We clean settling pools, sumps and culverts for waterworks and steel mills, and our customers no longer want to drain them or send divers in. I want a tracked desilting robot that crawls on the bottom of a full pool, loosens packed silt and pumps it ashore. Our own crews and partner firms will run it, so figure on 60 a year. They repair in the yard with hand tools. Aim for 25,000 euros each in parts and work, without the shore station.

It's to be our 600 mm size, nominal across the tracks. It has to pass a 700 mm wide opening and stay under 1.7 m long and 800 mm high, without the umbilical. The davits take 400 kg. It works 20 m down, IP68. It should move 100 m3/h of slurry against 25 m of head, with stones up to 15 mm, into a 3 inch hose. It should drive at 12 m/min or better between jobs and creep while pumping. When it's stuck, we haul on the tail with up to 3000 N.

The station exists already. It gives 160 bar and 70 l/min of oil, water at 16 bar for washing silt loose, and 24 V at 20 A. The 50 m umbilical has a 3/4 inch pressure hose, a 1 inch return, a 3/4 inch drain, a 5/8 inch water hose and one 8-core cable with data and two video pairs. The operator sees only what the robot sends up. If the supply is cut, the tracks must hold and nothing raised may drop.

---

## What the pool and the station fix

Only three oil hoses come down, so the valves must ride on the robot. The station's 160 bar lose about 11 in the umbilical and 11 in the valve block, which leaves 138 at the pump's motor. Of 70 l/min, the slurry pump wants 63. Everything else must run slowly on little oil.

The load cases are 2 bar of outside pressure at 20 m, a jammed auger, a belt that pulls against an obstacle, and 3000 N on the tail.

## Layout: the pump rides on the head

A hood with an auger hangs in front on two arms. The slurry pump stands on a short duct behind the hood, and tilts with it.

| Choice | Taken | Alternative | Why it loses |
|---|---|---|---|
| Slurry pump | on the head, close to the lift pivot | on top of the valve box | box top 471 + pump and motor 422 = 893 mm, over the 800 limit; it also needs a flexing suction hose |
| Auger drive | worm box in the middle of the hood | 200 cm3 motor on one end | half hood 250 + motor 152 = 402; with 300 on the other side, 702 mm won't pass the opening |
| Track drive | 200 cm3 orbital motor, direct | small motor and reducer | one more gearbox and oil room a side, for torque that the ground can't take |
| Valve housing | dry, sealed box | oil-filled box | some 25 l of oil to drain before a crew can change a board |

The pump's weight doesn't burden the lift. Its middle lies about 30 mm behind the pivot, and helps a little: 42 kg × 9.81 × 0.03 = 12 N m.

## Loosening and gathering silt

The auger is 180 mm across with 190 pitch, and its two hands feed toward the middle. Both halves sweep 2 × 4.6 l a turn, so 45 r/min gather at most 25 m3/h of silt.

A 25 cm3 motor drives a two-start worm and a 26-tooth bronze wheel, 13:1. The drive is rated at 250 N m. A relief valve at 120 bar caps it at about 350 N m, or 350 / 0.052 = 6.7 kN on the teeth. The box is oil-filled, and a compensator keeps it 0.3 bar above the water, so a tired seal leaks oil out before it lets mud in.

Three 2 mm jets on a spray bar wash silt loose. A half-inch pipe hoop round the box brings them water.

## The slurry's path

- **Screens:** slots of 16 mm. The pump leaves 19 mm between vane tips and tongue, so a round stone that enters can leave.
- **Impeller:** 190 mm, semi-open, at 2200 r/min: π × 0.19 × 2200 / 60 = 22 m/s at the tip. It runs 1 mm above a hard wear plate. Two 1 mm shims come out as the vanes wear.
- **Drive:** a 28 cm3 piston motor. The impeller needs 55 N m; 138 bar × 28 / (20π) = 61 N m before friction.
- **Outlet:** a barbed tail for the 3 inch hose.

## Raising the head

Two 32/20 cylinders pull it up, from -10 to +25°. At 135 bar each pulls 490 mm² × 13.5 = 6.6 kN. The lever grows from 75 mm at the bottom to 116 mm at the top, so the pair gives 990 to 1,540 N m. The 1,100 N m rating therefore isn't reached right at the bottom, and must come down to 990. Holding head and sludge takes about 155 N m; the rest breaks the lip out of silt. The stroke itself ends the lift both ways.

## Tracks

Rubber belts, 148 wide with 60 pitch, run on ten-tooth sprockets. 25 r/min × 0.6 m = 15 m/min, on 5 l/min a side. Each motor is rated at 300 N m. With grip of 0.6, the ground takes only 350 × 9.81 × 0.6 / 2 × 0.0955 = 98 N m a side. The motors point inward, and their tails end 14 mm apart.

A relief at 140 bar allows 400 N m, or 4.2 kN in the belt. In reverse the belt can press 8.4 kN on the idler, 4.2 kN on each 6004 bearing. That is close to its 5 kN static rating, and shocks from the ground come on top, so it takes a stronger bearing or a lower relief setting.

## Dry box, hoses and cables

A steel manifold carries four proportional valves for tracks, lift and auger, and a cartridge valve for the pump. A priority valve feeds the pump only while the gallery stands at 135 bar, so the other axes keep their torque. Counterbalance valves lock tracks and lift when the valves centre.

Steel tubes run inside the box. Hoses outside keep a bow over the whole lift. One board pulses the 12 V coils; five coils and all lamps draw 7.6 A. A camera and a lamp look forward, and a second camera looks back.

## Materials and processes for 60 a year

The price rules out moulds and large castings. Plate is laser cut, bent and welded, round pieces are turned, and only the two pump pieces with curved passages earn patterns.

| Pieces | Material | Process, and what it asks |
|---|---|---|
| Box, hull, pods, hood, duct | S235, S355 | laser, brake, weld; 4 mm lands for fillets |
| Track frames, forks, arms | S355; frame tops S235 | laser, weld; pivot bores reamed after welding |
| Sprockets and their hubs | 42CrMo4 | laser and hardening; turning |
| Rollers, axles, stub shafts | C45 | turned |
| Gear case, covers, neck | S355 | milled or turned |
| Worm, gear shaft, pump shaft | 42CrMo4 | turned; worm hardened, flanks lapped |
| Pivot and cylinder pins | 420 stainless | turned, hardened, ground |
| Volute | ductile iron | sand cast; draft, stock on both faces |
| Impeller | 42CrMo4 | investment cast, hardened, balanced |
| Wear plate, screens, back plate | 450 HB steel | laser; screens rolled, back plate turned |
| Manifold | C45 | milled, straight drillings |
| Lid | phenolic laminate | routed |

Motors, cylinders, belts, valves, worm wheel, bearings, seals, cameras and hose fittings are bought.

## Building and servicing it

Weld, ream and leak-test the chassis, then bolt on each track unit with four M12. Fit the valve box through its lid. Build pump and gearbox into the head, pin the head on, connect the hoses, and close the lid.

The screens unscrew from the front. The worm's bore runs right through its case, so the worm screws out upward and frees the wheel. A spanner reaches the belt tensioner through windows in the outer track plate, once the cover is off.

## Check against the brief

- **Width:** met. 600 over the covers, 609 over their screw heads, for an opening of 700.
- **Length:** met. 1,481 mm, and about 1,533 with the head right up, where the lip swings forward; the limit is 1,700.
- **Height:** met. About 690 of 800 mm, over the top hose.
- **Mass:** met, 350 kg, or about 365 with 15 kg of sludge in the head. The davits' 400 leave 35 for the track brakes and the lift's new lock valves.
- **20 m, IP68:** to be tested. The coil sockets stand 6 mm below the lid. At 14 mm thick it could sag 7 mm and press on them, so it is 20 mm: it sags 7 × (14/20)³ = 2.4 mm at worst, and sees about 41 × (14/20)² = 20 MPa.
- **100 m3/h at 25 m:** missed. I estimate 22 m at full speed. With the auger at full speed and the tracks creeping, the pump drops to 1,850 r/min and about 16 m at 84 m3/h. 25 m would take 55 × 25/22 = 62.5 N m, more than the oil gives. Are 22 m, and 16 with a fast auger, enough for the buyer, or may a booster pump ashore add the rest?
- **3 inch hose:** met at the robot. 50 m of it would eat some 22 m of head at full flow, so the line should widen to 4 inch after a short leader, if the buyer agrees.
- **15 mm stones:** met by the gaps. The clean slots already run at about 4.7 m/s, so clogging needs a trial.
- **12 m/min:** met, 15.
- **3000 N on the tail:** met for a straight pull; about 7 MPa in the 60 × 70 × 5 boom. A sideways haul bends it with 3000 × 0.4 = 1,200 N m, about 60 MPa even without the tail plates' help, but what the 6 mm rear wall then bears isn't shown.
- **Station supply:** met with the auger at 15 r/min and the tracks creeping: pump 63, auger 5 and tracks 2 l/min make 70. A faster auger slows the pump. The board takes 7.6 of 20 A.
- **Holding when cut off:** missed for the tracks, and for the head if a lift hose bursts. The valves lock tracks and lift, but there is no friction brake, so a track may creep on a slope as its motor leaks. Each track needs a spring-applied, oil-released brake; the motors' tails leave no room for it between them, so its place has to be worked out. The lift's lock valve, vented to the box's air, must give way to sealed ones on the cylinders, and room for these has to be found among the hoses.
- **Operator's view:** to be tested in stirred silt.
- **Hand-tool repair:** met for screens, belts, shims and valves. Missed for pressed bearings, such as the worm's upper one, which need a press. Those must be supplied as ready-pressed spare units, which aren't listed yet.
- **25,000 euros:** not costed. Plate work, standard motors and only two patterns serve it.

Other weak spots: the bronze wheel's flanks have under a tenth in hand at the relief setting, by estimate; a full tooth calculation must confirm that, or the auger's relief goes down. The ductile iron volute will wear sooner than a high-chromium one, and must change to that if a wear trial goes badly. The lift has no position sensor, so the operator can press the lip into the floor. It needs one, or a pressure limit on lowering.

## Next

The model below has no track brakes and no lock valves on the cylinders yet. Steps 1 to 3 hold up its release.

1. Find room for what holds tracks and head, and draw it.
2. Pressure-test the box, and work out the rear wall, the idler's bearings and the bronze wheel's teeth.
3. Get the buyer's answer on the head of water and the 4 inch line.
4. List the spares and cost the robot.

design.py (build123d, millimetres) builds the pieces and their assembly, and ends with product, the parts list, where each made piece names the folder of its shop programs. Its other words: bodies: what moves as one, the first standing still; joins: how the copies of a body hold; joints: a tree, each at 0 in the pose drawn; stops: copies that meet at the end of a range; loops: pins that close a linkage; couples: gears, screws, belts and cables; rolls: how it runs on the floor; springs: their two ends; cables: drawn only; order: each copy with the way it comes from, and how far; show: about six seconds of the product at work; along: threaded on before the wire is fixed; digs: goes into the ground; yearly: how many are made in a year; spec: the ratings, loads, sizes and flows of such a product; drives: what moves each axis; tools: tool points with their payload. Part 1 of 5:

FILE: design.py
"""Tracked hydraulic desilting robot, 600 mm size. x points forward, y to its left, z up."""

import math
from collections import namedtuple

from build123d import *


SIDES = (-1, 1)  # right, left
PLATE = 8  # frames and side plates
WALL = 6  # walls, cheeks and brackets
SHEET = 4  # covers and pods
TIGHT, BALL_FIT, BALL_SEAT = 0.02, 0.012, 0.01  # interference of a taper roller bearing or bush, of a turning shaft in a ball bearing (k5), and of a ball bearing in its hub (M7)
RING_SLIDE = 0.01  # play of the ring that stands still under its load (g6, H7): no ball bearing is tight on both rings
SLIP = 0.04  # clearance of a hub or pilot, taken off the shaft
PITCHES = {3: 0.5, 5: 0.8, 6: 1, 8: 1.25, 10: 1.5, 12: 1.75, 16: 2}
CLEAR = {3: 3.2, 5: 5.5, 6: 6.6, 8: 9, 10: 11, 12: 13.5}
SINK_6 = 13.44  # countersink for ISO 10642 M6
EDGE_BREAK = 0.3  # chamfer on the open edges of pieces too long for the tumbler; it is drawn where it is made by hand
SQUEEZED = 0.8  # what is left of the thickness of a gasket or O-ring

# Rubber track 148 x 60 x 27
BELT_W, BELT_PITCH, BELT_LINKS = 148, 60, 27
WHEEL_R = 86  # inside of the belt
CARCASS, TREAD, TREAD_L = 16, 10, 26
WINDOW_W, WINDOW_L = 20, 32  # the sprocket's teeth drive the cores between these
GUIDE_W, GUIDE_H, GUIDE_L = 10, 14, 24
SPROCKET_TEETH = 10
WHEELBASE = (BELT_LINKS - SPROCKET_TEETH) * BELT_PITCH / 2
SPROCKET_X, IDLER_X = -WHEELBASE / 2, WHEELBASE / 2
AXLE_Z = WHEEL_R + CARCASS + TREAD
TRACK_Y = 207

# Track frame
FRAME_GAP, FRAME_R = 80, 72  # frame and fork are welded up on spacers of their axles' length
INNER_Y, OUTER_Y = TRACK_Y - FRAME_GAP / 2 - PLATE, TRACK_Y + FRAME_GAP / 2
FRAME_REAR, FRAME_TOP_FRONT, FRAME_TOP_Z = -148, 162, 168
MOUNT_X, MOUNT_Z, MOUNT_W, MOUNT_H, MOUNT_T = (-150, 150), (112, 156), 40, 84, 35
ROLLER_X, ROLLER_D, ROLLER_HUB = (-105, 0, 105), 84, 52
ROLLER_Z = AXLE_Z - WHEEL_R + ROLLER_D / 2
HUB_W, HUB_SEAT, IDLER_HUB, DISC_T = 64, 23, 64, 15
AXLE_FLOAT = 0.15  # between an axle's collar and each inner ring
SPROCKET_TIP, SPROCKET_PILOT, SPROCKET_PCD, SPROCKET_FLANGE, SPROCKET_FLANGE_D = 100, 54, 76, 12, 98
SPROCKET_HUB_L, TAPER, TAPER_L = 43.5, 0.1, 42  # the motor's 35 mm shaft end, tapered 1:10
TAPER_THREAD, TAPER_WASHER_T, TAPER_NUT_H = (20, 1.5), 6, 20
DOUBLER_R, DOUBLER_T, DOUBLER_FRONT = 66, 15, -152  # it carries the belt's pull from the motor to the rear mount block

# Belt tensioner
TENSION_Z, RECOIL, TAKE_UP, SLACKEN = 137, 8, 10, 25  # the idler is drawn back by SLACKEN to change the belt
FORK_GAP, FORK_X, FORK_BACK_T, FORK_H = 67, 144, 12, 50
FORK_TOP = FRAME_TOP_Z - 0.5  # the legs slide under the frame's top, which takes the moment of spring and belt
SLEEVE_D, SLEEVE_L = 22, 9
SPRING_WIRE, SPRING_D, SPRING_COILS, SPRING_FREE, SPRING_FITTED = 9, 48, 5, 98, 90
SPRING_X = FORK_X - SPRING_FITTED
SEAT_FLANGE, SEAT_SOCKET, SEAT_NOSE = 10, 12, 20
BULKHEAD_X, BULKHEAD_H, TENSION_SCREW_L = -23, 52, 90
SPANNER_WINDOWS, SPANNER_WINDOW_H = ((-76, BULKHEAD_X - 1), (BULKHEAD_X + DISC_T + 1, 22)), 60  # a 24 mm spanner swings 40 degrees on head and nut

# Track cover
COVER_Y, COVER_Z, COVER_R = 300, 103, 80
COVER_FOLD, COVER_LIP, COVER_LIP_ANGLE, COVER_BEND_R = 78, 17, 20, 6  # the lip ends 9 from the belt
COVER_HOLES = [(s * x, z) for x, z in ((113, 157), (89, 101)) for s in SIDES]
CHEVRON_X, CHEVRON_L, CHEVRON_H, CHEVRON_W = (226, 297), 43, 42, 19
COVER_POST_L = COVER_Y - SHEET - OUTER_Y - PLATE

# Chassis and valve box
BODY_Y, BOX_REAR, BOX_FRONT = 190, -300, 215
BOX_Y = BODY_Y - PLATE
FLOOR_Z, BOX_TOP, LAND = 262, 440, 4  # LAND: edge left for a fillet weld
BOX_FLOOR = FLOOR_Z + WALL
FLOOR_KNEE, FLOOR_RISE = 95, 13  # the floor rises toward the front wall
PANEL_Z, PANEL_LEAN, PANEL_L = 380, 35, 73  # the sloping top of the front wall
RIM_FRONT, RIM_W = 174, 36
GASKET_T, LID_T, LID_SCREWS_X, LID_SCREWS_Y, LID_SEAL_T = 4, 20, 7, 6, 1
LID_Z = BOX_TOP + PLATE + SQUEEZED * GASKET_T
HULL_X, HULL_Z, HULL_T = (-190, 185), 48, 10
HULL_Y = INNER_Y - MOUNT_T
HORN_GAP, HORN_TOP = 46, 424
CHEEK_Y = BOX_Y - HORN_GAP - PLATE
HORN = [(282, 399, 25), (302, HORN_TOP, 8), (348, HORN_TOP, 20), (348, 388, 20), (337, 348, 50), (362, 305, 25), (420, 305, 26), (420, 251, 26), (370, 251, 60), (330, FLOOR_Z - LAND, 60)]
SIDE_WINDOW = [(242, 372, 4), (281, 369, 8), (315, 335, 8), (289, 300, 8), (238, 293, 4), (260, 335, 8)]
SLING_EYE, SLING_EYE_D, SLING_EYE_R = (206, 426), 18, 20  # for 1 t shackles; the third sling takes the strap on the boom pad
POD_X, POD_L, POD_Y, POD_Z, POD_NOSE_Z, POD_SLANT = -20, 540, 298, (280, 379), 312, 53
BOOM_W, BOOM_H, BOOM_WALL, BOOM_END, BOOM_Z = 60, 70, 5, -730, 357
TAIL_OUTLINE = [(BOX_REAR, FLOOR_Z), (BOX_REAR, 385), (-510, 385, 6), (-510, 328, 6), (-445, 318, 30), (-440, FLOOR_Z, 10)]
BOOM_PAD_L, BOOM_PAD_W = 50, 92

# Head lift
PIVOT, BARREL_PIN, ROD_PIN = (393, 278), (324, 402), (618, 279)
LIFT_RANGE = (-10, 25)
PIVOT_D, BOSS_D, BOSS_L, BUSH_D, BUSH_L, KEEPER_T, KEEPER_FLAT, PIVOT_END = 20, 40, 40, 25, 15, 4, 7, 10
PIVOT_SHIM_T, PIN_SHIM_T, EYE_FLOAT = 2.5, 2, 1.5  # the welded plates may stray by so much: shim packs are picked to leave 0.5 of play at most, and the eyes float
PIN_PLAY, GREASE_WAY, NIPPLE_THREAD = 0.06, 3, 8  # each pin is greased through its head
KEEPER_SLOT = KEEPER_T + 0.3
KEEPER_HOLES = [(-21, s * 14) for s in SIDES]
ARM_T, ARM_R = 10, 32
CYLINDER_Y = BOX_Y - HORN_GAP / 2
BORE, ROD_D, BARREL_D, CLOSED, STROKE = 32, 20, 42, 273.5, 60  # cylinder 32/20 x 60 with a stop tube: the ends of its stroke are the ends of the lift
PIN_D, EYE_D, EYE_W, EYE_NECK, EYE_BUSH_D = 16, 32, 16, 20, 20
PIN_HEAD_D, PIN_HEAD_H, PIN_FLAT, PIN_STOP = 24, 5, 9, (22, 8)  # a welded stop keeps the pin from turning in the frame
BARREL_L, BARREL_PORTS, BARREL_PORT_Z = 213, (38, 160), 31
ARM_Y, LUG_Y = CYLINDER_Y + EYE_W / 2 + EYE_FLOAT, CYLINDER_Y - EYE_W / 2 - EYE_FLOAT - PLATE
EXTENSION = math.dist(BARREL_PIN, ROD_PIN) - CLOSED

# Hood, about the auger's axis
AUGER = (638, 145)
HEAD_LEAN = 6  # duct and pump lean back
HOOD_W, HOOD_R, HOOD_T = 500, 110, 6
HOOD_Y = HOOD_W / 2 - WALL
FLOOR_SLOPE, FLOOR_L, ROOF_SLOPE, ROOF_L, LIP_SLOPE, LIP_L = 11, 108, 25, 86, 62, 33
CHEEK_NOSE = (113, -14)
LIP_HOLES, LIP_PITCH = 6, 92
INTAKE_FROM, INTAKE_TO = 171, 230  # the window into the duct
SCREEN_Y, SCREEN_T, SCREEN_BAR, SCREEN_SLOT, SCREEN_SLOTS = 46, 8, 8, 16, 2  # a screen on each side of the gearbox; it passes nothing that the pump doesn't
SCREEN_FROM, SCREEN_TO, SCREEN_TIE, SCREEN_SCREWS = 149, 243, 6, (156, 236)  # degrees round the auger
SCREEN_SCREW_GAP, SCREEN_SINK = 24, 0.3
SCREEN_W, SCREEN_R = SCREEN_SLOTS * (SCREEN_SLOT + SCREEN_BAR) + SCREEN_BAR, HOOD_R - HOOD_T - SCREEN_T
NECK_GAP_W, NECK_GAP_FRONT = 68, 12
DUCT_Y, DUCT_TOP, DUCT_TOP_T, DUCT_REAR, DUCT_SLOPE, DUCT_MEETS = 100, 42, 10, -320, 14, 237
PEDESTAL_Y, PEDESTAL_Z, PEDESTAL_R, PEDESTAL_T, PEDESTAL_LEG = 62, 132, 52, 14, (-83, -24)
POST_X, POST_W, POST_TOP = 20, 124, 235
GUARD_REAR = -48  # the post's side plates shield the auger motor's foot
GUARD_HOLE, GUARD_HOLE_D = (-6, 170), 28  # for a hose of the lift

# Water jets
PIPE_D, PIPE_WALL = 21.3, 2.6  # half-inch pipe
HOOP_X, HOOP_Z, HOOP_TOP, HOOP_FRONT, HOOP_R = -296, 405, 532, 135, 42
CLAMP_X, CLAMP_L, CLAMP_H, CLAMP_W, CLAMP_BOLTS = (-86, 85), 50, 18, 30, 33  # DIN 3015-1, group 3
HOOP_Y = BODY_Y + CLAMP_H
BAR_L, BAR_Z, NOZZLE_Y, NOZZLE_DIP = 400, 227, (-148, 0, 148), 45
BAR_LUG_Y, BAR_LUG_L, BAR_LUG_W = 97, 60, 34
SOCKET_D, SOCKET_L, SOCKET_SEAT = 28, 28, 8

# Auger
TUBE_D, TUBE_BORE, TUBE_Y, TUBE_L, STUB_GRIP = 40, 22, 44, 195, 52
FLIGHT_D, FLIGHT_T, FLIGHT_PITCH, FLIGHT_TURNS, FLIGHT_START = 180, 6, 190, 0.75, 12
SHAFT_D, CROSS_BOLT_AT, CROSS_HOLE = 25, 28, 10.5
CAP_D, CAP_H, CAP_PILOT, CAP_PCD, CAP_SCREWS = 104, 19, 62, 82, 6
STUB_Y = TUBE_Y + TUBE_L - STUB_GRIP

# Worm gearbox
MODULE, WORM_STARTS, WHEEL_TEETH, WORM_D, BACKLASH = 4, 2, 26, 36, 0.4  # axial module
WORM_LEAD, WHEEL_D = WORM_STARTS * math.pi * MODULE, WHEEL_TEETH * MODULE
CENTRES = (WORM_D + WHEEL_D) / 2
PRESSURE_ANGLE, WORM_TIP, WORM_ROOT = 20, WORM_D + 2 * MODULE, WORM_D - 2.5 * MODULE
WORM_L, WORM_BEARING_Z, WORM_TOP = 54, 54, 100
WHEEL_OUTSIDE, WHEEL_W, WHEEL_RIM_BORE, WHEEL_WEB = 114, 32, 76, 18
WHEEL_HUB_D, WHEEL_HUB_W, WHEEL_BORE, WHEEL_FLOAT, GEAR_SHAFT_L = 48, 34, 30, 0.1, 190
CASE_W, CASE_R, CASE_BORE, CASE_LUG_R, CASE_PLUG_X = 64, 64, 116, 7, -27
CASE_RIBS, CASE_RIB_T, CASE_RIB_H, CASE_RIB_X = (-14, 0, 14), 4, 14, (-32, -24, 14)  # on top; at these x they start, are highest and end
WORM_CAP_T, WORM_CAP_BORE, WORM_WASHER_T, WORM_THREAD = 6, 40, 4, 14
GEAR_COVER_T, GEAR_COVER_PILOT, GEAR_COVER_PLAY, GEAR_COVER_BOSS, GEAR_COVER_PCD, GEAR_COVER_ANGLES = 11, 5, 0.15, 64, 132, (-122, -45, 45, 122)
NECK_D, NECK_FLANGE_T, NECK_SCREWS, NECK_THREAD = 58, 28, 48, 14
AUGER_MOTOR_Z = PEDESTAL_Z + NECK_FLANGE_T
NECK_SCREW_Z, NECK_STEP = PEDESTAL_Z, 84
COMPENSATOR_Z, COMPENSATOR_D, COMPENSATOR_REACH, COMPENSATOR_ENDS = 142, 32, 21, (-14, 52)  # the box's 400 cm3 of oil swell by 14 over 50 K
DRIVE_D, COUPLING_D, COUPLING_L, COUPLING_SCREW_AT = 20, 34, 60, 15

# Slurry pump, up from the duct's top
PUMP_X = -250
WEAR_T, WEAR_R, INLET_D = 12, 126, 90
BACK_Z, GAP_SHIMS, GAP_SHIM_T = 96, 2, 1  # a shim comes out for each millimetre that the vanes wear
CASING_TOP, CASING_PARTING, CASING_ROOF, CASING_BORE, CASING_RING_R = BACK_Z - GAP_SHIMS * GAP_SHIM_T, 82, 76, 194, 124
SPIRAL_CENTRE, SPIRAL_RADII, SPIRAL_ANGLES = (-2, 2), (112, 115, 120, 138), (-20, 90, 180, 270, 355)  # the passage's wall: four tangent arcs, which open from 19 off the vanes at the tongue to 48
PASSAGE_W, PASSAGE_H, PASSAGE_Z, PASSAGE_CORNER, CASING_WALL, CASING_DRAFT = 52, 50, 45, 10, 9, 1.2
THROAT_L, TONGUE_R, FOOT_BORE = 36, 3, 220  # the throat leaves along the tangent; 100 m3/h pass it at 11 m/s, the speed of the swirl
LEAD_IN, LEAD_IN_ANGLE = 2.5, 20  # of each bore that an O-ring is pushed into
FOOT_RING_D, FOOT_CORD, FOOT_GROOVE = 233, 3, (4, 2.3)  # the O-ring between casing and wear plate
PUMP_BOLTS, PUMP_BOSS_D = [(x, s * y) for x, y in ((-88, 112), (66, 124)) for s in SIDES], 30
PUMP_BOSS_THREAD, PUMP_BOSS_RECESS, CASING_STOCK = 31, (14, 6), 2.5
IMPELLER_D, VANES, VANE_T, VANE_ROOT, SHROUD_T, NOSE_GAP = 190, 4, 8, 2, 8, 1
IMPELLER_HUB_D, IMPELLER_HUB_Z, END_WASHER_D, END_WASHER_T = 48, (46, 77), 38, 6
BACK_D, BACK_T, BACK_PCD, BACK_SCREWS = 246, 13, 222, 6
HOUSING_Z, HOUSING_TOP, HOUSING_D, HOUSING_WAIST, HOUSING_PCD = BACK_Z + BACK_T, 270, 104, 80, 85
HOUSING_FLANGE_T, HOUSING_BAND = 20, 48
HOUSING_SCREW_Z = CASING_ROOF + 10
PUMP_BEARING_Z, PUMP_SHAFT_TOP, HOUSING_BORE, PUMP_COUPLING_D = (115, 186), 216, 52, 42
PUMP_COUPLING_NOSE = (37, 3)  # diameter and length of its lower end, which clears the cage of the 30206
FACE_SEAL_Z, FACE_SEAT_D, FACE_SEAT_T = 98, 45, 7
RING_Z, RING_CORD, RING_DEPTH, RING_GROOVE_W = 88, 3.5, 2.8, 4.8
OIL_PLUG_Z = 236

# Slurry outlet: it rises beside the bearing housing, and lifts with the head
OUTLET_D, OUTLET_BORE, OUTLET_BOSS_D, OUTLET_SOCKET_Z, OUTLET_TOP = 76, 64, 92, 80, 262
HANGER_T, HANGER_R, COLLAR_T, SCALLOP_D = 10, 47, 5, 79
BARBS, BARB_D, BARB_PITCH = 4, 78, 10  # tail for a 3 inch hose, 90 across; a short leader hose stays clamped on it, and carries the coupling out in the open

# Motors
Motor = namedtuple("Motor", "length shaft shaft_l key_at")
TRAVEL_MOTOR, AUGER_MOTOR, PUMP_MOTOR = Motor(152, 35, 84, 33), Motor(152, DRIVE_D, 58, 44), Motor(152, SHAFT_D, 52, 37)
SAE_PILOT, SAE_BOLTS, SAE_FLANGE, SAE_FLANGE_R, SAE_EAR_R = 82.55, 106.4, 14, 46, 12.5  # SAE A two-bolt face
ORBITAL_PORT_X, ORBITAL_PORTS, MOTOR_COLLAR = 52, (62, 98), 12
TAPER_KEY_D = TRAVEL_MOTOR.shaft - TAPER * (TRAVEL_MOTOR.key_at - MOTOR_COLLAR)  # the taper at the middle of its key
ISO_PILOT, ISO_PCD, ISO_SQUARE, ISO_CORNER, ISO_FLANGE = 100, 125, 118, 15, 18  # ISO 3019-2, 100 B4
SAE_SPIGOT, ISO_SPIGOT, MOTOR_GASKET_T = 6, 9, 2  # a gasket under each spigot keeps the oil in and the water out
SAE_RECESS, ISO_RECESS = (spigot + SQUEEZED * MOTOR_GASKET_T for spigot in (SAE_SPIGOT, ISO_SPIGOT))
PUMP_PORT_Y, DRAIN_PORT = 22, (46, 80)
JOINER_AT, JOINER_TURN, JOINER_R = (401, 0, 655), 105, 20  # the elbow at the top of the drain hose

# Standard parts
Ball = namedtuple("Ball", "bore outside width ring")
B6004, B6205 = Ball(20, 42, 12, 27), Ball(25, 52, 15, 33.6)
Taper = namedtuple("Taper", "bore outside width cone cup roller count angle lean apex reach")
B30204 = Taper(20, 47, 15.25, 14, 12, 6.3, 14, 13.134, 11.067, -77.809, 87.262)
B30206 = Taper(30, 62, 17.25, 16, 14, 7.5, 16, 13.856, 11.927, -100.123, 111.295)
WORM_SHOULDER, WORM_SEAT_D, WORM_DRIVE_D, GRIND_STOCK = WORM_BEARING_Z - B30204.width, B30204.bore + TIGHT, DRIVE_D - SLIP, 0.15
WORM_FOOT, WORM_FOOT_D, LOWER_CONE_Z = 2 - WORM_BEARING_Z, B30204.bore - RING_SLIDE, -WORM_SHOULDER - B30204.cone  # the lower cone slides on, and an end screw clamps it
SEAL_W, AUGER_SEAL_D = 9, 40  # cassette seals; the rooms behind them are filled with grease or oil, and hold no air
SEAL_SEAT, SEAL_LAND, SEAL_GRIP, LIP_PRELOAD = SEAL_W + 0.5, 3, 0.08, 1  # the last three on the diameter: the sleeve over its shaft, its rubber lining on it, and the lips on the sleeve
SHIM_T = 0.5  # DIN 988, picked to leave a pair of taper roller bearings 0.05 of end float
CORD, CORD_ROOM = 2, 5.4  # an O-ring round the foot of a pilot lies in a counterbore that is so much wider
Clip = namedtuple("Clip", "t groove back")  # DIN 471
CLIP_16, CLIP_20 = Clip(1, 15.2, 2.2), Clip(1.2, 19, 2.6)
Key = namedtuple("Key", "w h length shaft_depth hub_depth")  # DIN 6885 A
KEY_6, KEY_8, KEY_8_LONG = Key(6, 6, 22, 3.5, 2.8), Key(8, 7, 22, 4, 3.3), Key(8, 7, 32, 4, 3.3)
Port = namedtuple("Port", "thread pitch stud spanner nut stem bend ferrule grip hose bore drill")  # ISO 228 threads
G14 = Port(13.16, 1.337, 10, 19, 16, 9, 0, 16, 24, 12, 6, 11.8)
G38 = Port(16.66, 1.337, 11, 22, 20, 12, 14, 19, 26, 14, 8, 15.25)
G12 = Port(20.96, 1.814, 13, 27, 24, 15, 18, 25, 34, 19, 11, 19.2)
G34 = Port(26.44, 1.814, 16, 32, 28, 22, 28, 36, 42, 29, 17, 24.5)
G12_WATER = G12._replace(stem=18, ferrule=30, grip=38, hose=24, bore=13)  # with a tail for 5/8 inch hose
Branch = namedtuple("Branch", "port d length hole")  # welded on the water pipes
NOZZLE_BRANCH, INLET_BRANCH, BRANCH_SPIGOT = Branch(G38, 22, 18, 12), Branch(G12, 28, 21, 14), 4
BULKHEAD_STUD, LOCK_NUT_T, BANJO_REACH, BANJO_SPREAD = 28, 7, 44, 115
Tube = namedtuple("Tube", "thread pitch port d bore cone socket spanner lock reach arm bend")  # steel tube to EN 10305-4, and its cutting-ring fittings to ISO 8434-1
SMALL_TUBE, LARGE_TUBE = Tube(16, 1.5, G38, 10, 7, 12.3, 7, 19, 22, 23, 28, 32), Tube(26, 1.5, G12, 18, 15, 20.3, 7.5, 32, 36, 40, 36, 56)  # 10L and 18L
SMALL_WALL = G38._replace(thread=SMALL_TUBE.thread, pitch=SMALL_TUBE.pitch)  # bulkhead adapters, by the hose outside
LARGE_WALL, SUPPLY_WALL = (size._replace(thread=LARGE_TUBE.thread, pitch=LARGE_TUBE.pitch, spanner=32) for size in (G12, G34))
RETURN_WALL, DRAIN_WALL = SUPPLY_WALL._replace(spanner=36, stem=25, bend=32, ferrule=45, grip=48, hose=37, bore=20), SUPPLY_WALL._replace(ferrule=34, hose=27)  # 1 inch, and one-braid 3/4 inch
TUBE_NUT_L, TUBE_NUT_THREAD, TUBE_CONE, REDUCER_L = 20, 12, 24, 46
Gland = namedtuple("Gland", "thread spanner height cable")
GLAND_16, SUPPLY_PLUG = Gland(16, 18, 21, 7), Gland(25, 30, 62, 11)
GREASE_NIPPLE_D = 6  # thread, major diameter
GREASE_NIPPLE_DEEP = 5.5  # length of the thread
GREASE_NIPPLE_AF = 7  # hexagon, across flats
GREASE_NIPPLE_BODY = 3  # height of the hexagon
GREASE_NIPPLE_ANGLE = 0  # the head's lean from the thread's axis
GREASE_NIPPLE_Z = 3  # height at which the head's axis leaves the thread's
GREASE_NIPPLE_OUT = 0  # along the head's axis to its foot
GREASE_NIPPLE_HEAD = 6.5  # diameter of the head's bead, which the coupler grips

# Valves and their board
MANIFOLD_ENDS, MANIFOLD_W, MANIFOLD_H, RAIL_T = (-180, 130), 90, 66, 15
MANIFOLD_TOP = BOX_FLOOR + RAIL_T + MANIFOLD_H
STATIONS = (-47, 3, 53, 103)  # left track, right track, lift, auger
VALVE_BOLTS = [(-15.5, -21.5), (-16.25, 19), (16.25, 19), (15.5, -21.5)]  # ISO 4401-03, from the middle of its four ports: P lies forward, A to the right
VALVE_PT, VALVE_AB, VALVE_WAY = 10.4, 8.75, 6.5
GALLERY_Y, GALLERY_DEPTH, RISER_LEAN, WORK_DEPTH = 16, 45, 15, 17
MAINS_X, PUMP_RETURN_X, CARTRIDGE_AT, STEP_FRONT, STEP_H = (-112, -160), -112, (-155, -8), -130, 17  # the pump's valve stands on a step at the rear
CARTRIDGE_THREAD, CARTRIDGE_STUD, CARTRIDGE_H = (27, 2), 15, 66
SPOT_D, SPOT_DEPTH, MOUTH_D, MOUTH_L, MOUTH_ANGLE = 38, 1, 29.4, 3.1, 15  # two-way cavity ISO 7789-27-01: its mouth takes an O-ring, as a port to ISO 6149 does
CAVITY_THREAD, CAVITY_D, CAVITY, NOSE_D, NOSE_LAND, NOSE_WAY, SIDE_WAY, SIDE_WAY_AT = 17, 25, 33, 23, 45, 18, 14, 25
CAGE_L, MOUTH_CORD, MOUTH_NECK, NOSE_RING_AT, NOSE_GROOVE_W = 44, 2.9, (24, 4), 40, 2.8
MANIFOLD_BOLTS = [(x, s * 35) for x in (-80, 78) for s in SIDES]
PORT_RUN_OUT = 3  # of thread beyond a stud, and of drilling beyond the thread
PUMP_TUBE_Y, PUMP_TUBE_RISE, LIFT_TUBE_RISE, TRACK_TUBE_DIP = 152, 45, -30, 20
SANDWICH_H, VALVE_W, VALVE_H, VALVE_L, VALVE_CLAMP = 40, 46, 48, 204, 42
BOARD_AT, BOARD_L, BOARD_W, BOARD_T, BOARD_POST_D, BOARD_POST_L = (-226, 0), 80, 120, 1.6, 10, 97
BOARD_HOLES = [(a * 35, b * 45) for a in SIDES for b in SIDES]
PLUGS = {"right coils": (14, -54), "left coils": (14, 54), "pump coil": (35, -12), "supply": (-31, 0), "camera": (-33, -28), "front camera": (-17, -54), "lamp": (-17, 54), "leak": (-33, 24)}
LEAK_SENSOR, DRAIN_PLUG = (-282, 24), (-278, -20)
PLUG_H, PAIR_PITCH, LEAD_D, LEAD_Z = 10, 5, 4.5, 428

# Holes for fittings: (y, z) in a wall, y alone in the sloping panel
WORK_Z, MAINS_Y, PUMP_TUBE_Z = MANIFOLD_TOP - WORK_DEPTH, MANIFOLD_W / 2 + LARGE_TUBE.reach, 368
LIFT_Y, AUGER_Y = MANIFOLD_W / 2 + SMALL_TUBE.reach, 108
REAR_SUPPLY, REAR_DRAIN, REAR_RELIEF = [(s * MAINS_Y, 410) for s in SIDES], (72, 326), (-66, 350)
REAR_TRAVEL = [(s * y, z) for s in SIDES for y, z in ((112, 305), (152, WORK_Z))]  # on each side, one for the far track and one for the near
REAR_GLAND, CAMERA_GLAND = (0, 415), (-125, 368)
PANEL_PUMP, PANEL_GLAND, PANEL_AT = (-MAINS_Y, MAINS_Y), -160, 38
PANEL_TURNS = (130, -40)  # the bends lean outward, so that the pump's hoses have a bow to take up the lift
FRONT_PORTS = {"drain": (LIFT_Y, 352), **{f"{name} {k}": (s * y, z) for name, y, z in (("lift", LIFT_Y, 310), ("auger", AUGER_Y, WORK_Z)) for k, s in enumerate(SIDES)}}
FRONT_GLAND = (160, 345)

# Lamp, cameras and remote
LAMP_D, LAMP_L, LAMP_Z, BRACKET_GAP, BRACKET_W, BRACKET_T = 66, 70, 56, 70, 40, 4
SHELF_L, SHELF_W, WINDOW_D, LENS_D, LENS_TUBE_D = 60, 70, 44, 18, 23
LAMP_SEATS = [(146, -BODY_Y - 39, 436), (280, 162, HORN_TOP + PLATE)]  # the front camera with its ring lamp, and the work lamp
CAMERA_SEAT = (-400, -147, 402)
REMOTE_AT, REMOTE_L, REMOTE_W, REMOTE_H = (30, 14), 220, 70, 32


def polar(r, angle):
    return r * math.cos(math.radians(angle)), r * math.sin(math.radians(angle))


def step(point, length, angle):
    dx, dy = polar(length, angle)
    return point[0] + dx, point[1] + dy


def outline(*corners):
    """A flat outline through corners (x, y) or (x, y, radius)."""
    with BuildSketch() as flat:
        with BuildLine():
            Polyline(*[c[:2] for c in corners], close=True)
        make_face()
        for x, y, radius in (c for c in corners if len(c) > 2):
            fillet(flat.vertices().sort_by_distance((x, y, 0))[0], radius)
    face = flat.sketch.face()
    return Sketch([face if face.normal_at().Z > 0 else -face])


def turned(*rows):
    """Half the section of a round piece, through rows (diameter, z) or (diameter, z, chamfer)."""
    corners, points = [Vector(r[0] / 2, r[1]) for r in rows], []
    for k, (row, corner) in enumerate(zip(rows, corners)):
        beside = (corners[k - 1], corners[(k + 1) % len(rows)])
        points += [corner + (other - corner).normalized() * row[2] for other in beside] if len(row) > 2 else [corner]
    return Plane.XZ * outline(*[(p.X, p.Y) for p in points])


def folded(path, t, radii):
    """The section of a sheet of thickness t whose middle follows path, with these inside radii at its bends."""
    with BuildSketch() as section:
        with BuildLine():
            FilletPolyline(*path, radius=[r + t / 2 for r in radii])
        trace(line_width=t)
    return section.sketch


def drilled(d, depth):
    """A drilled hole, down from z = 0, with the drill's point."""
    with BuildPart() as hole:
        revolve(turned((0, 0), (d, 0), (d, -depth), (0, -depth - 0.3 * d)), Axis.Z)
    return hole.part


def tap_drill(d):
    return {8: 6.8, 12: 10.2}.get(d, d - PITCHES[d])


def tapped(d, depth):
    """A blind metric thread, down from z = 0, drilled two pitches deeper."""
    core, deep = tap_drill(d), depth + 2 * PITCHES[d]
    with BuildPart() as hole:
        revolve(turned((0, 0), (d, 0), (d, -depth), (core, -depth), (core, -deep), (0, -deep - 0.3 * core)), Axis.Z)
    return hole.part


def cord_room(pilot):
    """The counterbore for an O-ring round a pilot, down from z = 0."""
    with BuildPart() as room:
        Cylinder((pilot + CORD_ROOM) / 2, SQUEEZED * CORD, align=DOWN)
    return room.part


def facing(origin, z_dir, x_dir=None):
    return Location(Plane(origin=origin, x_dir=x_dir, z_dir=z_dir))


def shaft_keyway(key, shaft, z):
    """A closed keyway on the +x side of a shaft along z."""
    with BuildPart() as way:
        with BuildSketch(Plane.YZ.offset(shaft / 2 - key.shaft_depth)):
            with Locations((0, z)):
                SlotOverall(key.length, key.w, rotation=90)
        extrude(amount=key.h)
    return way.part


def hub_keyway(key, bore):
    """A broached keyway on the +x side of a bore along z."""
    with BuildPart() as way:
        Box(bore / 2 + key.hub_depth, key.w, 400, align=(Align.MIN, Align.CENTER, Align.CENTER))
    return way.part


def sae_flange():
    """The oval of an SAE A two-bolt face."""
    lean = math.degrees(math.asin((SAE_FLANGE_R - SAE_EAR_R) / (SAE_BOLTS / 2)))
    x, y = polar(SAE_FLANGE_R, lean)
    ear = step((0, SAE_BOLTS / 2), SAE_EAR_R, lean)
    with BuildSketch() as flat:
        with BuildLine():
            for s in SIDES:
                ThreePointArc((s * x, -y), (s * SAE_FLANGE_R, 0), (s * x, y))
                ThreePointArc((-ear[0], s * ear[1]), (0, s * (SAE_BOLTS / 2 + SAE_EAR_R)), (ear[0], s * ear[1]))
                for t in SIDES:
                    Line((s * x, t * y), (s * ear[0], t * ear[1]))
        make_face()
    face = flat.sketch.face()
    return Sketch([face if face.normal_at().Z > 0 else -face])


UP = (Align.CENTER, Align.CENTER, Align.MIN)
DOWN = (Align.CENTER, Align.CENTER, Align.MAX)


# ---------------------------------------------------------------- track units

def track_plate_outline():
    """What both plates of a track frame share: roller bolts and the idler's slide."""
    with BuildSketch() as flat:
        with Locations((0, AXLE_Z)):
            SlotCenterToCenter(WHEELBASE, 2 * FRAME_R)
        with Locations(*[(x, ROLLER_Z) for x in ROLLER_X]):
            Circle(CLEAR[10] / 2, mode=Mode.SUBTRACT)
        with Locations((IDLER_X + (TAKE_UP - SLACKEN) / 2, AXLE_Z)):
            SlotCenterToCenter(TAKE_UP + SLACKEN, SLEEVE_D + 0.4, mode=Mode.SUBTRACT)
    return flat.sketch


def make_inner_track_plate():
    with BuildPart() as plate:
        extrude(track_plate_outline(), PLATE)
        with Locations((SPROCKET_X, AXLE_Z)):  # SAE A motor face
            Hole(SAE_PILOT / 2 + 0.2)
            with GridLocations(0, SAE_BOLTS, 1, 2):
                Hole(CLEAR[12] / 2)
    return plate.part


def make_motor_doubler():
    """About the sprocket's axis, on the inner plate's outer face; the motor's bolts go into it."""
    front = DOUBLER_FRONT - SPROCKET_X
    with BuildPart() as doubler:
        with BuildSketch():
            Circle(DOUBLER_R)
            add(outline((0, -DOUBLER_R), (front, -DOUBLER_R, 10), (front, DOUBLER_R, 10), (0, DOUBLER_R)))
        extrude(amount=DOUBLER_T)
        Hole(SPROCKET_PILOT / 2 + 2)
        with GridLocations(0, SAE_BOLTS, 1, 2):
            Hole(12 / 2)
    return doubler.part


def make_outer_track_plate():
    with BuildPart() as plate:
        with BuildSketch() as flat:
            add(track_plate_outline())
            with Locations((FRAME_REAR, AXLE_Z)):
                Rectangle(WHEELBASE, 3 * FRAME_R, align=(Align.MAX, Align.CENTER), mode=Mode.SUBTRACT)
            fillet(flat.vertices().group_by(Axis.X)[0], 12)
            for rear, front in SPANNER_WINDOWS:
                with Locations(((rear + front) / 2, TENSION_Z)):
                    RectangleRounded(front - rear, SPANNER_WINDOW_H, 4, mode=Mode.SUBTRACT)
        extrude(amount=PLATE)
    return plate.part


def make_track_top():
    with BuildPart() as top:
        with Locations((FRAME_REAR + LAND, 0)):
            Box(FRAME_TOP_FRONT - FRAME_REAR - LAND, FRAME_GAP, PLATE, align=(Align.MIN, Align.CENTER, Align.MIN))
    return top.part


def make_tension_bulkhead():
    with BuildPart() as block:
        with Locations((0, FRAME_TOP_Z - TENSION_Z)):
            Box(FRAME_GAP, BULKHEAD_H, DISC_T, align=(Align.CENTER, Align.MAX, Align.MIN))
        Hole(16 / 2)
    return block.part


def make_mount_block():
    with BuildPart() as block:
        Box(MOUNT_W, MOUNT_H, MOUNT_T, align=UP)
        with GridLocations(0, MOUNT_Z[1] - MOUNT_Z[0], 1, 2):
            Hole(12 / 2)
    return block.part


def make_cover_post():
    with BuildPart() as post:
        revolve(turned((0, 0), (20, 0), (20, COVER_POST_L, 0.5), (0, COVER_POST_L)), Axis.Z)
        with Locations((0, 0, COVER_POST_L)):
            add(tapped(8, 16), mode=Mode.SUBTRACT)
    return post.part


def make_track_cover():
    chord = WHEELBASE / 2 + math.sqrt(COVER_R**2 - COVER_FOLD**2)
    corner = (COVER_FOLD + (COVER_BEND_R + SHEET / 2) * math.tan(math.radians(COVER_LIP_ANGLE / 2)), -SHEET / 2)
    with BuildPart() as cover:
        with BuildSketch():
            SlotCenterToCenter(WHEELBASE, 2 * COVER_R)
            with Locations((0, COVER_FOLD)):
                Rectangle(2 * WHEELBASE, COVER_R, align=(Align.CENTER, Align.MIN), mode=Mode.SUBTRACT)
            with Locations(*[(x, z - COVER_Z) for x, z in COVER_HOLES]):
                Circle(CLEAR[8] / 2, mode=Mode.SUBTRACT)
            for x in CHEVRON_X:  # mud drains
                tail = x - CHEVRON_L
                with PolarLocations(0, 2):
                    add(outline((x, 0), (tail + 3, CHEVRON_H), (tail, CHEVRON_H - 2), (x - CHEVRON_W, 0), (tail, 2 - CHEVRON_H), (tail + 3, -CHEVRON_H)), mode=Mode.SUBTRACT)
        extrude(amount=-SHEET)
        extrude(Plane.YZ * folded([(COVER_FOLD - 5, -SHEET / 2), corner, step(corner, COVER_LIP, -COVER_LIP_ANGLE)], SHEET, [COVER_BEND_R]), chord, both=True)
    return cover.part


def wheel_bore(stock=0):
    """Seats for a bearing and a seal at each end of a roller or idler."""
    seat, end, floor = B6004.outside - BALL_SEAT - 2 * stock, HUB_W / 2, HUB_W / 2 - HUB_SEAT
    return [(seat, end, 0.8 + stock), (seat, floor), (36, floor), (36, -floor), (seat, -floor), (seat, -end, 0.8 + stock)]


def make_roller():
    """Its two treads run on the belt on either side of the guide lugs."""
    end, rim = HUB_W / 2, WINDOW_W / 2 + GUIDE_W + 1
    with BuildPart() as roller:
        revolve(turned((ROLLER_D, -end, 1), (ROLLER_D, -rim), (ROLLER_HUB, -rim), (ROLLER_HUB, rim), (ROLLER_D, rim), (ROLLER_D, end, 1), *wheel_bore()), Axis.Z)
    return roller.part


def make_idler_hub(stock=0):
    """stock: what is left in the seats, to be bored after the disc is welded on."""
    end, collar = HUB_W / 2, -DISC_T / 2
    with BuildPart() as hub:
        revolve(turned((IDLER_HUB + 4, -end, 1), (IDLER_HUB + 4, collar), (IDLER_HUB - 0.3, collar), (IDLER_HUB - 0.3, end, 1), *wheel_bore(stock)), Axis.Z)
    return hub.part


def make_idler_disc():
    with BuildPart() as disc:
        Cylinder(WHEEL_R, DISC_T, align=UP)
        Hole(IDLER_HUB / 2)
        with PolarLocations(58, 6):
            Hole(12)
    return disc.part


def axle(length):
    """Each bearing slides on, between the collar and a circlip, which takes the side load of a skid turn."""
    end, shoulder, seat = length / 2, HUB_W / 2 - HUB_SEAT, B6004.bore - RING_SLIDE
    near, far = (shoulder + B6004.width + w for w in (0.05, CLIP_20.t + 0.15))
    half = [(24, shoulder - AXLE_FLOAT), (seat, shoulder - AXLE_FLOAT), (seat, near), (CLIP_20.groove, near), (CLIP_20.groove, far), (seat, far), (seat, end, 1), (0, end)]
    with BuildPart() as shaft:
        revolve(turned(*[(d, -z, *c) for d, z, *c in half[::-1]], *half), Axis.Z)
        with Locations((0, 0, end), facing((0, 0, -end), (0, 0, -1))):
            add(tapped(10, 23), mode=Mode.SUBTRACT)
    return shaft.part


def make_roller_axle():
    return axle(FRAME_GAP - SLIP)


def make_idler_axle():
    return axle(FORK_GAP - SLIP)


def make_fork_leg():
    nose, top, low = IDLER_X + 20, FORK_TOP, TENSION_Z - FORK_H / 2
    with BuildPart() as leg:
        extrude(outline((FORK_X - LAND, low, 3), (200, AXLE_Z - 20, 20), (nose, AXLE_Z - 20, 18), (nose, AXLE_Z + 20, 18), (185, top, 20), (FORK_X - LAND, top, 3)), WALL)
        with Locations((IDLER_X, AXLE_Z)):
            Hole(CLEAR[10] / 2)
    return leg.part


def make_fork_back():
    with BuildPart() as back:
        Box(FORK_GAP, FORK_H, FORK_BACK_T, align=UP)
        Hole(SEAT_NOSE / 2 + 0.25)
    return back.part


def make_guide_sleeve():
    with BuildPart() as sleeve:
        revolve(turned((10.5, 0), (SLEEVE_D, 0, 0.5), (SLEEVE_D, SLEEVE_L, 0.5), (10.5, SLEEVE_L)), Axis.Z)
    return sleeve.part


def make_spring_seat():
    """Centres the spring and guides the fork; its step ends the recoil."""
    stop, end = SPRING_FITTED - RECOIL, SPRING_FITTED + FORK_BACK_T
    core = SPRING_D - 2 * SPRING_WIRE - 2
    with BuildPart() as seat:
        revolve(turned((0, SEAT_SOCKET - SEAT_FLANGE), (16.5, SEAT_SOCKET - SEAT_FLANGE), (16.5, -SEAT_FLANGE), (SPRING_D, -SEAT_FLANGE, 1), (SPRING_D, 0), (core, 0), (core, stop, 0.5), (SEAT_NOSE, stop), (SEAT_NOSE, end, 1), (0, end)), Axis.Z)
    return seat.part


def make_tension_spring():
    with BuildPart() as spring:
        Cylinder(SPRING_D / 2, SPRING_FITTED, align=UP)
        Hole(SPRING_D / 2 - SPRING_WIRE)
    return spring.part


def make_sprocket():
    with BuildPart() as sprocket:
        with BuildSketch():
            Circle(WHEEL_R)
            with PolarLocations(0, SPROCKET_TEETH):
                add(outline((WHEEL_R - 4, -14), (SPROCKET_TIP, -7, 4), (SPROCKET_TIP, 7, 4), (WHEEL_R - 4, 14)))
        extrude(amount=DISC_T)
        Hole(SPROCKET_PILOT / 2)
        with PolarLocations(SPROCKET_PCD / 2, 5):
            Hole(CLEAR[10] / 2)
    return sprocket.part


def make_sprocket_hub():
    """The nut draws it onto the motor's taper, which carries the torque; the key only backs it up."""
    face, pilot = SPROCKET_HUB_L - DISC_T, SPROCKET_PILOT - 0.3
    back, wide = face - SPROCKET_FLANGE, TRAVEL_MOTOR.shaft
    with BuildPart() as hub:
        revolve(turned((wide, 0, 0.8), (SPROCKET_PILOT, 0, 1), (SPROCKET_PILOT, back), (SPROCKET_FLANGE_D, back, 1), (SPROCKET_FLANGE_D, face, 1), (pilot, face), (pilot, SPROCKET_HUB_L, 1),
                       (wide - TAPER * SPROCKET_HUB_L, SPROCKET_HUB_L)), Axis.Z)
        add(hub_keyway(KEY_8_LONG, TAPER_KEY_D), mode=Mode.SUBTRACT)
        with PolarLocations(SPROCKET_PCD / 2, 5):
            Hole(10 / 2)
    return hub.part


def make_end_washer():
    with BuildPart() as washer:
        Cylinder(END_WASHER_D / 2, END_WASHER_T, align=UP)
        Hole(CLEAR[8] / 2)
    return washer.part


# ---------------------------------------------------------------- chassis

CLAMP_HOLES = [(x, HOOP_Z + s * CLAMP_BOLTS / 2) for x in CLAMP_X for s in SIDES]
KEEPER_SCREWS = [(PIVOT[0] + x, PIVOT[1] + z) for x, z in KEEPER_HOLES]
RIM_X, RIM_L = (BOX_REAR - LAND + RIM_FRONT) / 2, RIM_FRONT - BOX_REAR + LAND
LID_HOLES = [(RIM_X + (RIM_L - RIM_W) * (i / (LID_SCREWS_X - 1) - 0.5), (2 * BODY_Y - RIM_W) * (j / (LID_SCREWS_Y - 1) - 0.5))
             for i in range(LID_SCREWS_X) for j in range(LID_SCREWS_Y) if i in (0, LID_SCREWS_X - 1) or j in (0, LID_SCREWS_Y - 1)]
RAMP_L = (BOX_FRONT - WALL - FLOOR_KNEE - polar(WALL / 2, FLOOR_RISE)[1]) / math.cos(math.radians(FLOOR_RISE))
PANEL = Pos(BOX_FRONT - WALL / 2, 0, PANEL_Z) * Rot(0, 90 - PANEL_LEAN, 0) * Pos(-PANEL_AT, 0, WALL / 2)  # z out of it, x down it


def make_side_plate():
    rear, (x, z) = BOX_REAR - LAND, SLING_EYE
    with BuildPart() as plate:
        extrude(outline((rear, FLOOR_Z - LAND, 4), (rear, BOX_TOP), (RIM_FRONT + LAND, BOX_TOP), (x - 12, z + SLING_EYE_R, 10), (x + SLING_EYE_R, z + SLING_EYE_R, SLING_EYE_R), (x + SLING_EYE_R, 395, 12), *HORN), PLATE)
        extrude(outline(*SIDE_WINDOW), PLATE, mode=Mode.SUBTRACT)
        with Locations(SLING_EYE):
            Hole(SLING_EYE_D / 2)
        with Locations(PIVOT):
            Hole(PIVOT_D / 2)
        with Locations(BARREL_PIN):
            Hole(PIN_D / 2)
        with Locations(*CLAMP_HOLES, *KEEPER_SCREWS):
            Hole(6 / 2)
    return plate.part


def make_clamp_pad():
    """Seal welded inside the box, over the two tapped holes of a pipe clamp"""
    with BuildPart() as pad:
        with BuildSketch():
            RectangleRounded(24, CLAMP_BOLTS + 22, 4)
        extrude(amount=-PLATE)
        with GridLocations(0, CLAMP_BOLTS, 1, 2):
            add(drilled(CLEAR[6], 3), mode=Mode.SUBTRACT)
    return pad.part


def make_inner_cheek():
    with BuildPart() as plate:
        extrude(outline((BOX_FRONT, FLOOR_Z - LAND), (BOX_FRONT, PANEL_Z - LAND), (245, 396, 20), *HORN), PLATE)
        extrude(outline(*SIDE_WINDOW), PLATE, mode=Mode.SUBTRACT)
        with Locations(PIVOT):
            Hole(PIVOT_D / 2)
        with Locations(BARREL_PIN):
            Hole(PIN_D / 2)
    return plate.part


def make_box_floor(broken=True):
    knee = (FLOOR_KNEE, FLOOR_Z + WALL / 2)
    with BuildPart() as floor:
        extrude(Plane.XZ * folded([(BOX_REAR, knee[1]), knee, step(knee, RAMP_L, FLOOR_RISE)], WALL, [PLATE]), BOX_Y, both=True)
        with Locations((*DRAIN_PLUG, BOX_FLOOR)):
            Hole(G14.thread / 2, WALL)
        if broken:
            chamfer(floor.edges().filter_by(Axis.Y).group_by(Axis.X)[0].sort_by(Axis.Z)[0], EDGE_BREAK)
    return floor.part


def make_rear_wall():
    with BuildPart() as wall:
        with Locations((0, BOX_FLOOR)):
            Box(2 * BOX_Y, BOX_TOP - BOX_FLOOR, WALL, align=(Align.CENTER, Align.MIN, Align.MIN))
        for d, places in ((LARGE_TUBE.thread + 0.5, [*REAR_SUPPLY, REAR_DRAIN]), (SMALL_TUBE.thread + 0.5, REAR_TRAVEL), (G34.thread, [REAR_RELIEF]), (SUPPLY_PLUG.thread, [REAR_GLAND]), (GLAND_16.thread, [CAMERA_GLAND])):
            with Locations(*places):
                Hole(d / 2)
    return wall.part


def make_front_wall():
    knee = (BOX_FRONT - WALL / 2, PANEL_Z)
    on_wall = lambda y, z: facing((BOX_FRONT, y, z), (1, 0, 0))
    with BuildPart() as wall:
        extrude(Plane.XZ * folded([(knee[0], FLOOR_Z + polar(RAMP_L, FLOOR_RISE)[1] - LAND), knee, step(knee, PANEL_L - 2, 90 + PANEL_LEAN)], WALL, [PLATE]), BOX_Y, both=True)
        for d, places in ((LARGE_TUBE.thread + 0.5, [PANEL * Pos(0, y) for y in PANEL_PUMP]),
                          (SMALL_TUBE.thread + 0.5, [on_wall(*p) for p in FRONT_PORTS.values()]),
                          (GLAND_16.thread, [PANEL * Pos(0, PANEL_GLAND), on_wall(*FRONT_GLAND)])):
            with Locations(*places):
                Hole(d / 2, WALL + 1)
    return wall.part


def rim_frame(inset, hole):
    with BuildSketch() as frame:
        with Locations((RIM_X, 0)):
            RectangleRounded(RIM_L - 2 * inset, 2 * (BODY_Y - inset), 4)
            RectangleRounded(RIM_L - 2 * RIM_W, 2 * (BODY_Y - RIM_W), 10, mode=Mode.SUBTRACT)
        with Locations(*LID_HOLES):
            Circle(hole / 2, mode=Mode.SUBTRACT)
    return frame.sketch


def make_box_rim():
    with BuildPart() as rim:
        extrude(rim_frame(0, 6), PLATE)
    return rim.part


def make_lid_gasket():
    with BuildPart() as gasket:
        extrude(rim_frame(LAND, CLEAR[6]), GASKET_T)
    return gasket.part

def make_lid():
    with BuildPart() as lid:
        with BuildSketch():
            with Locations((RIM_X, 0)):
                RectangleRounded(RIM_L - 2 * LAND, 2 * (BODY_Y - LAND), 4)
        extrude(amount=LID_T)
        with Locations(*LID_HOLES):
            Hole(CLEAR[6] / 2)
    return lid.part


def make_hull_side(broken=True):
    rear, front = HULL_X
    ramp = FLOOR_Z + (front - FLOOR_KNEE) * math.tan(math.radians(FLOOR_RISE))
    with BuildPart() as side:
        extrude(outline((rear, HULL_Z - 2 * LAND, 10), (front, HULL_Z - 2 * LAND, 10), (front, ramp - 0.2), (FLOOR_KNEE + 1, FLOOR_Z), (rear, FLOOR_Z)), HULL_T)
        if broken:
            chamfer(side.edges().filter_by(Plane.XY).filter_by(lambda e: e.center().Y < FLOOR_Z - LAND), EDGE_BREAK)
        with Locations(*[(x, z) for x in MOUNT_X for z in MOUNT_Z]):
            Hole(CLEAR[12] / 2)
    return side.part


def make_hull_floor(broken=True):
    with BuildPart() as floor:
        with Locations((sum(HULL_X) / 2, 0)):
            Box(HULL_X[1] - HULL_X[0] - 2 * LAND, 2 * (HULL_Y - HULL_T), HULL_T, align=UP)
        if broken:
            chamfer(floor.edges().filter_by(Axis.Y), EDGE_BREAK)
    return floor.part


def pod_corners(z, inset):
    """Half of a pod's outline, from its rear nose over the level z to its front nose."""
    nose = POD_L / 2 - inset / math.sin(math.radians(POD_SLANT))
    z -= math.copysign(inset, z - POD_NOSE_Z)
    shoulder = nose - abs(z - POD_NOSE_Z) / math.tan(math.radians(POD_SLANT))
    return [(-nose, POD_NOSE_Z), (-shoulder, z), (shoulder, z), (nose, POD_NOSE_Z)]


def pod_strip(z, broken):
    a, b, c, d = (Vector(p) for p in pod_corners(z, SHEET / 2))
    short = SHEET / 2 / math.tan(math.radians(POD_SLANT)) + 0.05  # the two strips meet at their inner edges
    with BuildPart() as strip:
        extrude(folded([a + (b - a).normalized() * short, b, c, d + (c - d).normalized() * short], SHEET, [SHEET] * 2), POD_Y - SHEET - BODY_Y, dir=(0, 0, 1))
        if broken:
            across = strip.edges().filter_by(Axis.Z).sort_by(Axis.X)
            chamfer([across[0], across[-1]], EDGE_BREAK)
        if z < POD_NOSE_Z:
            with Locations(*[facing((s * 200, z, 50), (0, -1, 0)) for s in SIDES]):  # drains
                Hole(5, 2 * SHEET)
    return strip.part


def make_pod_top(broken=True):
    return pod_strip(POD_Z[1], broken)


def make_pod_bottom(broken=True):
    return pod_strip(POD_Z[0], broken)


def make_pod_face():
    corners = pod_corners(POD_Z[1], 0) + pod_corners(POD_Z[0], 0)[2:0:-1]
    with BuildPart() as face:
        extrude(outline(*[(*c, 2 * SHEET) for c in corners]), SHEET)
    return face.part


def make_tail_boom():
    with BuildPart() as boom:
        with BuildSketch():
            RectangleRounded(BOOM_W, BOOM_H, 2 * BOOM_WALL)
            RectangleRounded(BOOM_W - 2 * BOOM_WALL, BOOM_H - 2 * BOOM_WALL, BOOM_WALL, mode=Mode.SUBTRACT)
        extrude(amount=BOX_REAR - BOOM_END)
    return boom.part


def make_tail_plate():
    with BuildPart() as plate:
        extrude(outline(*TAIL_OUTLINE), WALL)
        with Locations((-400, 292)):  # eye for the recovery rope
            Hole(12)
    return plate.part


def make_boom_pad():
    with BuildPart() as pad:
        with BuildSketch():
            RectangleRounded(BOOM_PAD_L, BOOM_PAD_W, 6)
            with GridLocations(0, BOOM_W + 12, 1, 2):  # for the tether strap
                SlotOverall(32, 7, mode=Mode.SUBTRACT)
        extrude(amount=WALL)
    return pad.part


def make_manifold_rail():
    """Tapped before it is welded in, so that the box's floor stays closed."""
    with BuildPart() as rail:
        Box(30, MANIFOLD_W + 10, RAIL_T, align=UP)
        with GridLocations(0, 2 * MANIFOLD_BOLTS[-1][1], 1, 2):
            Hole(8 / 2)
    return rail.part


def make_board_post():
    with BuildPart() as post:
        Cylinder(BOARD_POST_D / 2, BOARD_POST_L, align=UP)
        chamfer(post.edges().group_by(Axis.Z)[-1], 1.5)
        with Locations((0, 0, BOARD_POST_L)):
            add(tapped(3, 8), mode=Mode.SUBTRACT)
    return post.part


def make_lamp_shelf():
    with BuildPart() as shelf:
        with BuildSketch():
            with Locations((0, 39 - SHELF_W / 2)):
                RectangleRounded(SHELF_L, SHELF_W, 4)
        extrude(amount=-PLATE)
        Hole(8 / 2)
    return shelf.part


def make_camera_shelf():
    root = BOX_REAR - CAMERA_SEAT[0]
    with BuildPart() as shelf:
        extrude(outline((-25, -SHELF_W / 2, 10), (root, -SHELF_W / 2), (root, SHELF_W / 2), (-25, SHELF_W / 2, 10)), -PLATE)
        Hole(8 / 2)
    return shelf.part


def make_lamp_bracket():
    y, top = (BRACKET_GAP + BRACKET_T) / 2, LAMP_Z + 12
    with BuildPart() as bracket:
        extrude(Plane.YZ * folded([(-y, top), (-y, BRACKET_T / 2), (y, BRACKET_T / 2), (y, top)], BRACKET_T, [BRACKET_T] * 2), BRACKET_W / 2, both=True)
        fillet(bracket.edges().filter_by(Axis.Y).group_by(Axis.Z)[-1], 11)
        Hole(CLEAR[8] / 2)
        with Locations(facing((0, 0, LAMP_Z), (0, 1, 0))):
            Hole(CLEAR[6] / 2)
    return bracket.part


# ---------------------------------------------------------------- valve block and board

CAVITIES = [facing((MANIFOLD_ENDS[0] + SPOT_DEPTH, -GALLERY_Y, -GALLERY_DEPTH), (-1, 0, 0), (0, 0, 1)),  # the priority valve's nose stands in the pressure gallery
            facing((*CARTRIDGE_AT, STEP_H - SPOT_DEPTH), (0, 0, 1), (0, 1, 0))]  # the pump's valve draws from the priority valve's outlet


def manifold_ways():
    """The drillings of the block: (mouth, direction, diameter, depth, port size or None)."""
    ways, down, (rear, front), half = [], Vector(0, 0, -1), MANIFOLD_ENDS, MANIFOLD_W / 2
    for s, mains in zip(SIDES, MAINS_X):  # on the right the pressure gallery and the A ports, on the left the tank gallery and the B ports
        inward = Vector(0, -s, 0)
        ways += [(Vector(end, s * GALLERY_Y, -GALLERY_DEPTH), Vector(way, 0, 0), G12.drill, (front - rear) / 2 + 2, G12 if s > 0 or way < 0 else None) for end, way in ((rear, 1), (front, -1))]
        ways += [(Vector(x, s * half, -GALLERY_DEPTH), inward, G12.drill, half - GALLERY_Y, G12) for x in [mains] + [PUMP_RETURN_X] * (s > 0)]
        for x in STATIONS:
            mouth = Vector(x, s * half, -WORK_DEPTH)
            ways += [(Vector(x - s * VALVE_PT, 0, 0), down.rotate(Axis.X, s * RISER_LEAN), VALVE_WAY, GALLERY_DEPTH + 1, None), (Vector(x, s * VALVE_AB, 0), down, VALVE_WAY, WORK_DEPTH, None),
                     (mouth, inward, G38.drill, G38.stud + 2 * PORT_RUN_OUT, G38), (mouth, inward, VALVE_WAY + 1, half - VALVE_AB + 2, None)]
    top, side = Vector(*CARTRIDGE_AT, STEP_H), Vector(CARTRIDGE_AT[0], -half, STEP_H - SPOT_DEPTH - SIDE_WAY_AT)
    return ways + [(top, down, NOSE_WAY, STEP_H + GALLERY_DEPTH - 5, None), (side, Vector(0, 1, 0), G12.drill, G12.stud + 2 * PORT_RUN_OUT, G12), (side, Vector(0, 1, 0), SIDE_WAY, half + CARTRIDGE_AT[1] - 8, None)]
